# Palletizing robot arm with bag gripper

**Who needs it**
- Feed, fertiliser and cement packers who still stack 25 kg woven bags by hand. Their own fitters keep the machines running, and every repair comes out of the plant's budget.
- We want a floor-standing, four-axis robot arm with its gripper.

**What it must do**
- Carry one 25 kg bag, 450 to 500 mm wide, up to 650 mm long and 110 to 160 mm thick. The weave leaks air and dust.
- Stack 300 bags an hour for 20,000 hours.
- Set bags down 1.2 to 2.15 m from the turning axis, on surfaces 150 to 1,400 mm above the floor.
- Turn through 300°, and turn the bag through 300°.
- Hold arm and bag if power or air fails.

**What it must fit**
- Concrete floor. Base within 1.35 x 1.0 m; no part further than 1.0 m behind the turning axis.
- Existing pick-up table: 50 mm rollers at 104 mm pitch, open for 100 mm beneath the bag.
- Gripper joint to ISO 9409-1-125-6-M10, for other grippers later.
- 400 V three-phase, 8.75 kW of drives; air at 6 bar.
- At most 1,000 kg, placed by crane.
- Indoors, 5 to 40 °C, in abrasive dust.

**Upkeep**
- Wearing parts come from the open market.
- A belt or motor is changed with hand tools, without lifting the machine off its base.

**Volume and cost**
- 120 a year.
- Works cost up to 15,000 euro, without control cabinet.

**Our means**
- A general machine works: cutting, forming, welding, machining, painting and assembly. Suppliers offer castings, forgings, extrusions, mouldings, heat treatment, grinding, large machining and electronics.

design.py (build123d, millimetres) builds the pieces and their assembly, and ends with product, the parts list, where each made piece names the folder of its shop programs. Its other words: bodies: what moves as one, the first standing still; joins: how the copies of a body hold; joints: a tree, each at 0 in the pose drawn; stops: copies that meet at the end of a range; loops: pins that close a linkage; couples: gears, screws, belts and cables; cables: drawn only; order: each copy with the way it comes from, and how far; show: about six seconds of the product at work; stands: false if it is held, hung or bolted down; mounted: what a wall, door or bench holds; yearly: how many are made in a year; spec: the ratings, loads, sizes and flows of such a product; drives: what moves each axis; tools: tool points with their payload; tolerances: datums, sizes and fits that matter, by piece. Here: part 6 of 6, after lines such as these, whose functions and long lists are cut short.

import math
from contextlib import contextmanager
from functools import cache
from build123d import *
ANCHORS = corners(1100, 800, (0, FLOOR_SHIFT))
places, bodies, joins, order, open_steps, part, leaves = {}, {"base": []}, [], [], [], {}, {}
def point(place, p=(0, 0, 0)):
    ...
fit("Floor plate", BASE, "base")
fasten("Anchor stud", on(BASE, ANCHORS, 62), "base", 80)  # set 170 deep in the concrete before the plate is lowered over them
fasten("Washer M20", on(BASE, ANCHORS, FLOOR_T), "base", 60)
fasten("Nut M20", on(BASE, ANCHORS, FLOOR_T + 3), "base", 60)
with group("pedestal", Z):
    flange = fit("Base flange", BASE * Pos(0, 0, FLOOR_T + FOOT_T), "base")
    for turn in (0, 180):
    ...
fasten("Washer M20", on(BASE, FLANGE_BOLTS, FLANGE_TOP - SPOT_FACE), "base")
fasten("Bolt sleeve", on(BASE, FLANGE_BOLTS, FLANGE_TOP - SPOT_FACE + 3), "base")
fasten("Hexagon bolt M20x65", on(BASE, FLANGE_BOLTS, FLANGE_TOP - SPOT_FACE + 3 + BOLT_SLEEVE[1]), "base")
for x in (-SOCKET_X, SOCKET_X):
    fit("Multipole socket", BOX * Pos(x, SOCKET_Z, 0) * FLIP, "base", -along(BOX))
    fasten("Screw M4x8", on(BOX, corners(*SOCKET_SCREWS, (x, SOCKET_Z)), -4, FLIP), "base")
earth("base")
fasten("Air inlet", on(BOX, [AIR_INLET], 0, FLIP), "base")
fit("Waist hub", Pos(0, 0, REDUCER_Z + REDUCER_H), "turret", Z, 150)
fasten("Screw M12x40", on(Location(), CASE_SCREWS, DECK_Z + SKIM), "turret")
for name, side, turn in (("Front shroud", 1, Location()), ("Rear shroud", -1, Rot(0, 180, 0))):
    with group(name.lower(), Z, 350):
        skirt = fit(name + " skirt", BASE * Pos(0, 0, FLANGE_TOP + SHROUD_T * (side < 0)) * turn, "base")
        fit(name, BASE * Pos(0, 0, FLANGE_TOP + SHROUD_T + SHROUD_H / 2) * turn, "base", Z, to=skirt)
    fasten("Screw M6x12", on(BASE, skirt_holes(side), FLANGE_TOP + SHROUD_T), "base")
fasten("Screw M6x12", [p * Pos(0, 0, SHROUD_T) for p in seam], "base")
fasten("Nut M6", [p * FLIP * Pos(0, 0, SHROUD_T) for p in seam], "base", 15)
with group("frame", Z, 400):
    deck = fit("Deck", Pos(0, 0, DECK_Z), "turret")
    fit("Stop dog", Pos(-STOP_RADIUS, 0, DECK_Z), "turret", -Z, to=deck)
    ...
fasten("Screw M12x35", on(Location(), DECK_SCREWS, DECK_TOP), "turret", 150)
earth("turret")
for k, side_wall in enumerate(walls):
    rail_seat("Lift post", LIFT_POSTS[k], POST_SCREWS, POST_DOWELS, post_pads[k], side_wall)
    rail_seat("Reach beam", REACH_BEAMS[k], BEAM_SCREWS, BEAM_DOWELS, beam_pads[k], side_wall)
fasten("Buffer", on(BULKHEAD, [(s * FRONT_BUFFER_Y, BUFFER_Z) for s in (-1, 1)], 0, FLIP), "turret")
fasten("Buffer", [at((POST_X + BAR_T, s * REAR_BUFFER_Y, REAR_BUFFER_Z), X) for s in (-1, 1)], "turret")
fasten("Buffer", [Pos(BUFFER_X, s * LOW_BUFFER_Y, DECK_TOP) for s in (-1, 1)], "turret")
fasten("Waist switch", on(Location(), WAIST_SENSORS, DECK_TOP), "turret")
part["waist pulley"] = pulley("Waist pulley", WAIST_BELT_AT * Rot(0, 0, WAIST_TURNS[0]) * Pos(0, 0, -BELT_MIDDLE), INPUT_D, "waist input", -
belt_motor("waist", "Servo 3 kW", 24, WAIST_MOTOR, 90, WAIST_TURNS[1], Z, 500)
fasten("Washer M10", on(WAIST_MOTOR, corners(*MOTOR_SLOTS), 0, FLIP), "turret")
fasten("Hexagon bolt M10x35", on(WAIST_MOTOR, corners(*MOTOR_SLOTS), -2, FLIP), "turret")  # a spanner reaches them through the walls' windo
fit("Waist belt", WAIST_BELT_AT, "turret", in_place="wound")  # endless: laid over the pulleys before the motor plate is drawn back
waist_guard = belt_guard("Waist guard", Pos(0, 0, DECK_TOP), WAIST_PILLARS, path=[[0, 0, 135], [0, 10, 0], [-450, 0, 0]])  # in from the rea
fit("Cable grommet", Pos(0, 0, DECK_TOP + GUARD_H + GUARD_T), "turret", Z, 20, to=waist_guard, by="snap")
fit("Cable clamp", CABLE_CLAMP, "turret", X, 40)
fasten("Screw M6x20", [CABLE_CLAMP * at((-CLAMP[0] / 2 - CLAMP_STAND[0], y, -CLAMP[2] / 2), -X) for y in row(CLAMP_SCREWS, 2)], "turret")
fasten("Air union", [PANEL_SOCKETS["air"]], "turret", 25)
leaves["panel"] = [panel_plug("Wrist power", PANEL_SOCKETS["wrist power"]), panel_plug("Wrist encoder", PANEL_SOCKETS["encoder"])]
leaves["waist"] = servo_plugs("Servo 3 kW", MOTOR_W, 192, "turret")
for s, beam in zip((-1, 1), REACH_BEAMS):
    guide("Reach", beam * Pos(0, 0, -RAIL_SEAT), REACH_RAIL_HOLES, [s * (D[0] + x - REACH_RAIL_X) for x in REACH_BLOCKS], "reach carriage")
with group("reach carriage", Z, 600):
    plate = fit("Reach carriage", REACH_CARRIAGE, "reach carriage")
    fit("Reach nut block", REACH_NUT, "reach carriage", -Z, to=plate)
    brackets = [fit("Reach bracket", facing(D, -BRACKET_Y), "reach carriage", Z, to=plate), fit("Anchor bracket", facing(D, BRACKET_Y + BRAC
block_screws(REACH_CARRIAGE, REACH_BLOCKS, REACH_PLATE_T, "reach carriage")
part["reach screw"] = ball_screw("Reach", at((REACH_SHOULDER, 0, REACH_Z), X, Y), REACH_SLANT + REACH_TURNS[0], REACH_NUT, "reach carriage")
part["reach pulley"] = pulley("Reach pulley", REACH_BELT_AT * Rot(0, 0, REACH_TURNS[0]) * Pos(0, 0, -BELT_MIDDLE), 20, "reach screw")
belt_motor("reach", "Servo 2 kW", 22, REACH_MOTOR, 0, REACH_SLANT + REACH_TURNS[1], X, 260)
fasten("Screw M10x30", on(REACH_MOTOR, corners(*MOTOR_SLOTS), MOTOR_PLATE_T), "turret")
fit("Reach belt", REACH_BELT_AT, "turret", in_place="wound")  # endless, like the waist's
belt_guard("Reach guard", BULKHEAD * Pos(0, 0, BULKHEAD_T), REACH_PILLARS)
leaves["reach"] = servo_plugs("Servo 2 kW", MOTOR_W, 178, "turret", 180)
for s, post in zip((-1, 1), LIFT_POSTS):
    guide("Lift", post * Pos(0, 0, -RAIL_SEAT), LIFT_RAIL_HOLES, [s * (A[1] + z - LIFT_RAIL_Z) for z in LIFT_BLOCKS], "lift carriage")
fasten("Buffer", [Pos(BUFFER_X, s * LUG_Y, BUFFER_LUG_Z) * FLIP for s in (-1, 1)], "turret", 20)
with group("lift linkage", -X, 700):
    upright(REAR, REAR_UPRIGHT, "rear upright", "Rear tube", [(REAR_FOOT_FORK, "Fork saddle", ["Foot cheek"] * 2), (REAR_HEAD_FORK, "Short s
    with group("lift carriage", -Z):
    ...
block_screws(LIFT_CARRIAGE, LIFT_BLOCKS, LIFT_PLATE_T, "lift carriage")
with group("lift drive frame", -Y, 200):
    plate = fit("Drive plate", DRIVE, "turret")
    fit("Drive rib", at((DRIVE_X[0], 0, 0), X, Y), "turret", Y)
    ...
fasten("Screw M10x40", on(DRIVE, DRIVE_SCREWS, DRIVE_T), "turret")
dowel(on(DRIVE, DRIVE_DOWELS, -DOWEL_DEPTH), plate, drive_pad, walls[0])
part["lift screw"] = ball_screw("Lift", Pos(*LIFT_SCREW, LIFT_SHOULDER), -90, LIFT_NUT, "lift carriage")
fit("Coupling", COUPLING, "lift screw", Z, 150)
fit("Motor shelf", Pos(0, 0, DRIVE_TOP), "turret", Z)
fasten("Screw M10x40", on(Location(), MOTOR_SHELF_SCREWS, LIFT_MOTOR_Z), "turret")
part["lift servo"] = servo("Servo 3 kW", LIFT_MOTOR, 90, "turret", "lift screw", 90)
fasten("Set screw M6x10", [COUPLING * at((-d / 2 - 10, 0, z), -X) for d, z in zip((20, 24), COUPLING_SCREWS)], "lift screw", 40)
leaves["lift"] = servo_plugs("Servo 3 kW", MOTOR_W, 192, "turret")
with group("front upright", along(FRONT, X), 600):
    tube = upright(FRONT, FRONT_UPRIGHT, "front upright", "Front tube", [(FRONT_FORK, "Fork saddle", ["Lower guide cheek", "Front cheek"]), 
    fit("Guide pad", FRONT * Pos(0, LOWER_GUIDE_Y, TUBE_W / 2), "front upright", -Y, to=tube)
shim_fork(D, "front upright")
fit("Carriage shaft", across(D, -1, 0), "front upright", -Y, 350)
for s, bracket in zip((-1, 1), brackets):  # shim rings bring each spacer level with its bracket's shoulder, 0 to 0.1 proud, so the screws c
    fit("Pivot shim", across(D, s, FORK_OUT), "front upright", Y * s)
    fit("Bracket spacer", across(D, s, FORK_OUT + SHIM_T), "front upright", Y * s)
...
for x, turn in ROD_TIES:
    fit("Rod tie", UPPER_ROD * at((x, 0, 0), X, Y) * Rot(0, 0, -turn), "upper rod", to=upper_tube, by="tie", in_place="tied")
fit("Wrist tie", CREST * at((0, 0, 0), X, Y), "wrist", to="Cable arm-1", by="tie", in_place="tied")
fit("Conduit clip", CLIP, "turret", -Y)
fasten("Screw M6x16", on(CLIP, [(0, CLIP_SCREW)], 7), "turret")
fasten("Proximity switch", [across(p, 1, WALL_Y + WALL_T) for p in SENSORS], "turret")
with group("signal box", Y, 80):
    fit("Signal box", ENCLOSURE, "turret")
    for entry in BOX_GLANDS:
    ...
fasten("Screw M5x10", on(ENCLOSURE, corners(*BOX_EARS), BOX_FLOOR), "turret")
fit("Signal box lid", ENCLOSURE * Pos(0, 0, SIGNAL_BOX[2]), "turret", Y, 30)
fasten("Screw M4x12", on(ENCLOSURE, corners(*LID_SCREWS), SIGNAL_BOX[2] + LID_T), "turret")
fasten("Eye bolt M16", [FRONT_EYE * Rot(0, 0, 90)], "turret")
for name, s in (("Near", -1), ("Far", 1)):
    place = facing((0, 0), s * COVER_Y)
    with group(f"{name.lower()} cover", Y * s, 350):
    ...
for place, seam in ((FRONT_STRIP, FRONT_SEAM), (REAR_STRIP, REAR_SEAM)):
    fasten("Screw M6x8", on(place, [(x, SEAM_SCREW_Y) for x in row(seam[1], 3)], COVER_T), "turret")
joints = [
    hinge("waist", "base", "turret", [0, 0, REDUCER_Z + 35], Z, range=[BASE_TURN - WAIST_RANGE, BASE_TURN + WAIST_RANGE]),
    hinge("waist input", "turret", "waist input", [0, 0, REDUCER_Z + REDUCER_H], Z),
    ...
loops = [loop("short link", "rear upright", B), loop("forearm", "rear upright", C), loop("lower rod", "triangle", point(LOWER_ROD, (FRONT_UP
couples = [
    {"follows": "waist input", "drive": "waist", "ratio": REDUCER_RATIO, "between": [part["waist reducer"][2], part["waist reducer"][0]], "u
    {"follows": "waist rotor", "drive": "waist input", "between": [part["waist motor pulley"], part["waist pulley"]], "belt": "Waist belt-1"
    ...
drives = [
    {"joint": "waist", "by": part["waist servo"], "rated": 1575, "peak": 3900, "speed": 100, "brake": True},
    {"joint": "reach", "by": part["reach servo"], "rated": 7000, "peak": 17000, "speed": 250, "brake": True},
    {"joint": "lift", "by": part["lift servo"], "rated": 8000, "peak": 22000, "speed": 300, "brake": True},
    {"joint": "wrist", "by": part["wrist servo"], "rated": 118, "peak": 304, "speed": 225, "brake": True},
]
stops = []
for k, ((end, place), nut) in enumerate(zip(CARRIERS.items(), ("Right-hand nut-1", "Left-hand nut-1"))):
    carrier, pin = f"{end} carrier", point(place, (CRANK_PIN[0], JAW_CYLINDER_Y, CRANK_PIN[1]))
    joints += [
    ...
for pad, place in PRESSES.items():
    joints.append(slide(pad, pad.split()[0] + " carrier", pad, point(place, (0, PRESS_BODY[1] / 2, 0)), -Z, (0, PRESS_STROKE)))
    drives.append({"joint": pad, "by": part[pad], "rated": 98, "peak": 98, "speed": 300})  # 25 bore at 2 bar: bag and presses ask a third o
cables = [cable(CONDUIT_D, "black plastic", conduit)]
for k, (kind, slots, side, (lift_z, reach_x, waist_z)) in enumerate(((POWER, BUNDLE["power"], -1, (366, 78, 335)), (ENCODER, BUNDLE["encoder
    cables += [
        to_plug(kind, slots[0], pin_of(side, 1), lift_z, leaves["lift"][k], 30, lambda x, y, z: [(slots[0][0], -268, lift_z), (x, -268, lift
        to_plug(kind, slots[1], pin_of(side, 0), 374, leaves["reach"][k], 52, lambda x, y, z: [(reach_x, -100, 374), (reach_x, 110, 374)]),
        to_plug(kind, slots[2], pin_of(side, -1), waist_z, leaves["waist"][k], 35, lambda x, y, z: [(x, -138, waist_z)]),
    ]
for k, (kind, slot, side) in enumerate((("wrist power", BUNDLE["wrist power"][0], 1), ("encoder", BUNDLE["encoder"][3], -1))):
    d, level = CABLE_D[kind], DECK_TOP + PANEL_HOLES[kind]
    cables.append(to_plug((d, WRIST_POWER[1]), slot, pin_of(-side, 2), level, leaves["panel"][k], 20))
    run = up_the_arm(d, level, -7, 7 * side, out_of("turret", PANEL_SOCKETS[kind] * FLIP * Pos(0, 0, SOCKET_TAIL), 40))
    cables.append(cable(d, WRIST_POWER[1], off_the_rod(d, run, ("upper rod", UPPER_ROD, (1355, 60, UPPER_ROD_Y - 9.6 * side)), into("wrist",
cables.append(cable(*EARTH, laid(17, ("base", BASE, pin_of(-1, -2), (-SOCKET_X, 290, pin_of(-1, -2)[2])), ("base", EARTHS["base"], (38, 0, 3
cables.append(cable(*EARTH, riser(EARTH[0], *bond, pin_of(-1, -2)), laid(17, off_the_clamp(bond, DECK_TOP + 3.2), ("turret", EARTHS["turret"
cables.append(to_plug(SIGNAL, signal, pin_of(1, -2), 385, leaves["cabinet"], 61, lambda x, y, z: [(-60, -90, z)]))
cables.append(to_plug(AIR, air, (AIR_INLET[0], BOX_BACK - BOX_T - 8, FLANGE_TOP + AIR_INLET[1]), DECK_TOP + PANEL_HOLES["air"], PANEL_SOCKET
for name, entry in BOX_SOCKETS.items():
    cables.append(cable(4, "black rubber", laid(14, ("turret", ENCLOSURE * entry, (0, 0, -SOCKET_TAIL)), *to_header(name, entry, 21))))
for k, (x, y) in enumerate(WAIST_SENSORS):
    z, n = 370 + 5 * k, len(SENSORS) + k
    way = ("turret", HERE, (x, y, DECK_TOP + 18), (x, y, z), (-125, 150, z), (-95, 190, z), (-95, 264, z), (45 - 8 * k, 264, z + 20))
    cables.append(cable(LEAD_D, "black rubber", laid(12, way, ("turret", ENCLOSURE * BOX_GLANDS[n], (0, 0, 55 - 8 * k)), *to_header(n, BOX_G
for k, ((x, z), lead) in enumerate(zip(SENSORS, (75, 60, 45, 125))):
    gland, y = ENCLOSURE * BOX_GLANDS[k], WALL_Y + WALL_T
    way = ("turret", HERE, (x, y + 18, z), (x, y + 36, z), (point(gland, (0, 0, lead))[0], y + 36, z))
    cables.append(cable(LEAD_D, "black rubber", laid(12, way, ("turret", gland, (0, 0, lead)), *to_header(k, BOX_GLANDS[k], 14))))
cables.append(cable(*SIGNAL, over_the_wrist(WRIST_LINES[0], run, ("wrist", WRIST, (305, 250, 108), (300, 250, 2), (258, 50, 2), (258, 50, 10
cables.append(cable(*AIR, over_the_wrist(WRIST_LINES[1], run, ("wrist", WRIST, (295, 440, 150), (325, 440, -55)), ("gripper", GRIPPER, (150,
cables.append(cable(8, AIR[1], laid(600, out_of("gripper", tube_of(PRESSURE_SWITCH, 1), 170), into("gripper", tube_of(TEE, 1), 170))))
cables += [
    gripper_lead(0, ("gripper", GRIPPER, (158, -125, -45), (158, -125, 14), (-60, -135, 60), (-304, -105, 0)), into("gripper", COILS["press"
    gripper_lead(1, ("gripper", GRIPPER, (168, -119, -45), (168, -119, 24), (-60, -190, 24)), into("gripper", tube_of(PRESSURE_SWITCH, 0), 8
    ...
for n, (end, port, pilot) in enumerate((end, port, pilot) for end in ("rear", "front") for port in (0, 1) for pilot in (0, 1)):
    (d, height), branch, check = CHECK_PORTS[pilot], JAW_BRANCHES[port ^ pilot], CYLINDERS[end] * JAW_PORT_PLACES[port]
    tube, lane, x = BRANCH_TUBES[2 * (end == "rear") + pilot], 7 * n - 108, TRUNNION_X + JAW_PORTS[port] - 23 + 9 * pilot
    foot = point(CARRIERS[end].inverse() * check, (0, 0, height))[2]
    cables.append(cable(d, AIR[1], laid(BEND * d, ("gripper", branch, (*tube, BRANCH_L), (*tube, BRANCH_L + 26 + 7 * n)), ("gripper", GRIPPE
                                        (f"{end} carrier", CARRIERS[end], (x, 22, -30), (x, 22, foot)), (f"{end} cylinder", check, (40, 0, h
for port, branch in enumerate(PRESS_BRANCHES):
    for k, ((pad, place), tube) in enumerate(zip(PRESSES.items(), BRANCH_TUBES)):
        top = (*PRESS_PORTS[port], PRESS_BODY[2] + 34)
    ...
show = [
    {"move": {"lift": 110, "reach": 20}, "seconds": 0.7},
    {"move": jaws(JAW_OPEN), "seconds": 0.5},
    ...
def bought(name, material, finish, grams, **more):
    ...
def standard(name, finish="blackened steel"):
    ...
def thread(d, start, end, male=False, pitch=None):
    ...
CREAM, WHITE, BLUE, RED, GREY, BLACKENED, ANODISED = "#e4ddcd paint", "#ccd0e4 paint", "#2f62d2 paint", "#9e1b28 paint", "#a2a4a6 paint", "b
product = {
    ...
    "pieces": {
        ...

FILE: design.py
        "Flow valve": bought("one-way flow control valve M5 for 6 mm tube", "PBT-GF30", "#4a5fe0 plastic", 9, threads=[thread(5, (0, 0, 0), (0, 0, -4), True)]),
        "Air valve": bought("5/2 solenoid air valve G1/4, 24 V 3 W, spring return, with push-in fittings", "aluminium", "aluminium", 160),
        "Valve coil": bought("5/2 solenoid air valve G1/4, 24 V 3 W, spring return, with push-in fittings", "PA6-GF30", "black plastic", 70),
        "Jaw valve": bought("5/2 solenoid air valve G1/4, 24 V 3 W, two coils, detented, with push-in fittings", "aluminium", "aluminium", 170),
        "Jaw valve coil": bought("5/2 solenoid air valve G1/4, 24 V 3 W, two coils, detented, with push-in fittings", "PA6-GF30", "black plastic", 70),
        "Press regulator": bought("plug-in air pressure regulator with reverse flow, 0.5 to 4 bar, set and locked at 2 bar", "PBT-GF30", "grey plastic", 30),
        "Pressure switch": bought("plug-in air pressure switch, opens under 4.5 bar, 24 V 10 mA", "PBT-GF30", "grey plastic", 20),
        "Supply tee": bought("plug-in double elbow for 10 and 8 mm tube", "PBT-GF30", "white plastic", 15),
        "Hose branch": bought("plug-in fourfold branch for 6 and 4 mm tube", "PBT-GF30", "white plastic", 10),
        "Width spindle": bought("lead screw Tr16 x 2, right-hand and left-hand, with two bronze flange nuts", "steel C45", BLACKENED, 780),
        "Right-hand nut": bought("lead screw Tr16 x 2, right-hand and left-hand, with two bronze flange nuts", "bronze", "bronze", 160),
        "Left-hand nut": bought("lead screw Tr16 x 2, right-hand and left-hand, with two bronze flange nuts", "bronze", "bronze", 160),
        "Clamp collar": bought("slit clamp collar 16 x 28 x 12", "aluminium", "aluminium", 14),
        "Handwheel": bought("spoked handwheel 80, bore 12", "bakelite", "black plastic", 75, threads=[thread(5, (0, 6, 6), (0, 12, 6))]),
        "Countersunk screw M6x40": standard("ISO10642 M6x40", "zinc steel"),
        "Countersunk screw M10x25": standard("ISO10642 M10x25"),
        "Countersunk screw M12x35": standard("ISO10642 M12x35"),
        "Hexagon bolt M6x12": standard("ISO4017 M6x12", "zinc steel"),
        "Hexagon bolt M6x25": standard("ISO4017 M6x25", "zinc steel"),
        "Hexagon bolt M10x35": standard("ISO4017 M10x35"),
        "Hexagon bolt M16x45": standard("ISO4017 M16x45"),
        "Hexagon bolt M20x65": standard("ISO4017 M20x65"),
        "Screw M3x6": standard("ISO4762 M3x6"),
        "Screw M4x8": standard("ISO4762 M4x8"),
        "Screw M4x12": standard("ISO4762 M4x12", "zinc steel"),
        "Screw M4x30": standard("ISO4762 M4x30", "zinc steel"),
        "Screw M5x8": standard("ISO4762 M5x8"),
        "Screw M5x10": standard("ISO4762 M5x10"),
        "Screw M5x16": standard("ISO4762 M5x16"),
        "Screw M5x20": standard("ISO4762 M5x20", "zinc steel"),
        "Screw M6x8": standard("ISO4762 M6x8"),
        "Screw M6x10": standard("ISO4762 M6x10"),
        "Screw M6x12": standard("ISO4762 M6x12"),
        "Screw M6x16": standard("ISO4762 M6x16", "zinc steel"),
        "Screw M6x20": standard("ISO4762 M6x20", "zinc steel"),
        "Screw M6x25": standard("ISO4762 M6x25", "zinc steel"),
        "Screw M6x30": standard("ISO4762 M6x30", "zinc steel"),
        "Screw M6x35": standard("ISO4762 M6x35", "zinc steel"),
        "Screw M6x45": standard("ISO4762 M6x45", "zinc steel"),
        "Screw M6x55": standard("ISO4762 M6x55", "zinc steel"),
        "Screw M8x16": standard("ISO4762 M8x16"),
        "Screw M8x20": standard("ISO4762 M8x20"),
        "Screw M8x25": standard("ISO4762 M8x25"),
        "Screw M8x30": standard("ISO4762 M8x30"),
        "Screw M8x40": standard("ISO4762 M8x40"),
        "Screw M8x60": standard("ISO4762 M8x60"),
        "Screw M10x25": standard("ISO4762 M10x25"),
        "Screw M10x30": standard("ISO4762 M10x30"),
        "Screw M10x35": standard("ISO4762 M10x35"),
        "Screw M10x40": standard("ISO4762 M10x40"),
        "Screw M12x35": standard("ISO4762 M12x35"),
        "Screw M12x40": standard("ISO4762 M12x40"),
        "Screw M12x140": bought("fully threaded socket cap screw M12 x 140", "steel", BLACKENED, 120, threads=[thread(12, (0, 0, 0), (0, 0, -140), True)]),
        "Screw M16x50": standard("ISO4762 M16x50"),
        "Screw M16x60": standard("ISO4762 M16x60"),
        "Set screw M5x6": standard("ISO4026 M5x6"),
        "Set screw M6x10": standard("ISO4026 M6x10"),
    },
    "bodies": bodies,
    "joins": joins,
    "joints": joints,
    "loops": loops,
    "couples": couples,
    "stops": stops,
    "drives": drives,
    "tools": [{"on": "Top plate-1", "at": point(GRIPPER, (0, 0, -330)), "payload_kg": 25}],
    "tolerances": {"together": [["Jaw plate", "Carrier tie"]]},  # reamed through both before the plate is fitted out; its holes are then opened to a slip fit, and it stays with its tie
    "cables": cables,
    "order": order,
    "show": show,
    "stands": False,
    "mounted": ["Floor plate-1", *[f"Anchor stud-{k + 1}" for k in range(len(ANCHORS))]],
    "spec": {"grams": 800000, "volts": 400, "watts": 8750, "mates": [["Tool flange-1", "PCD 125"]]},
}
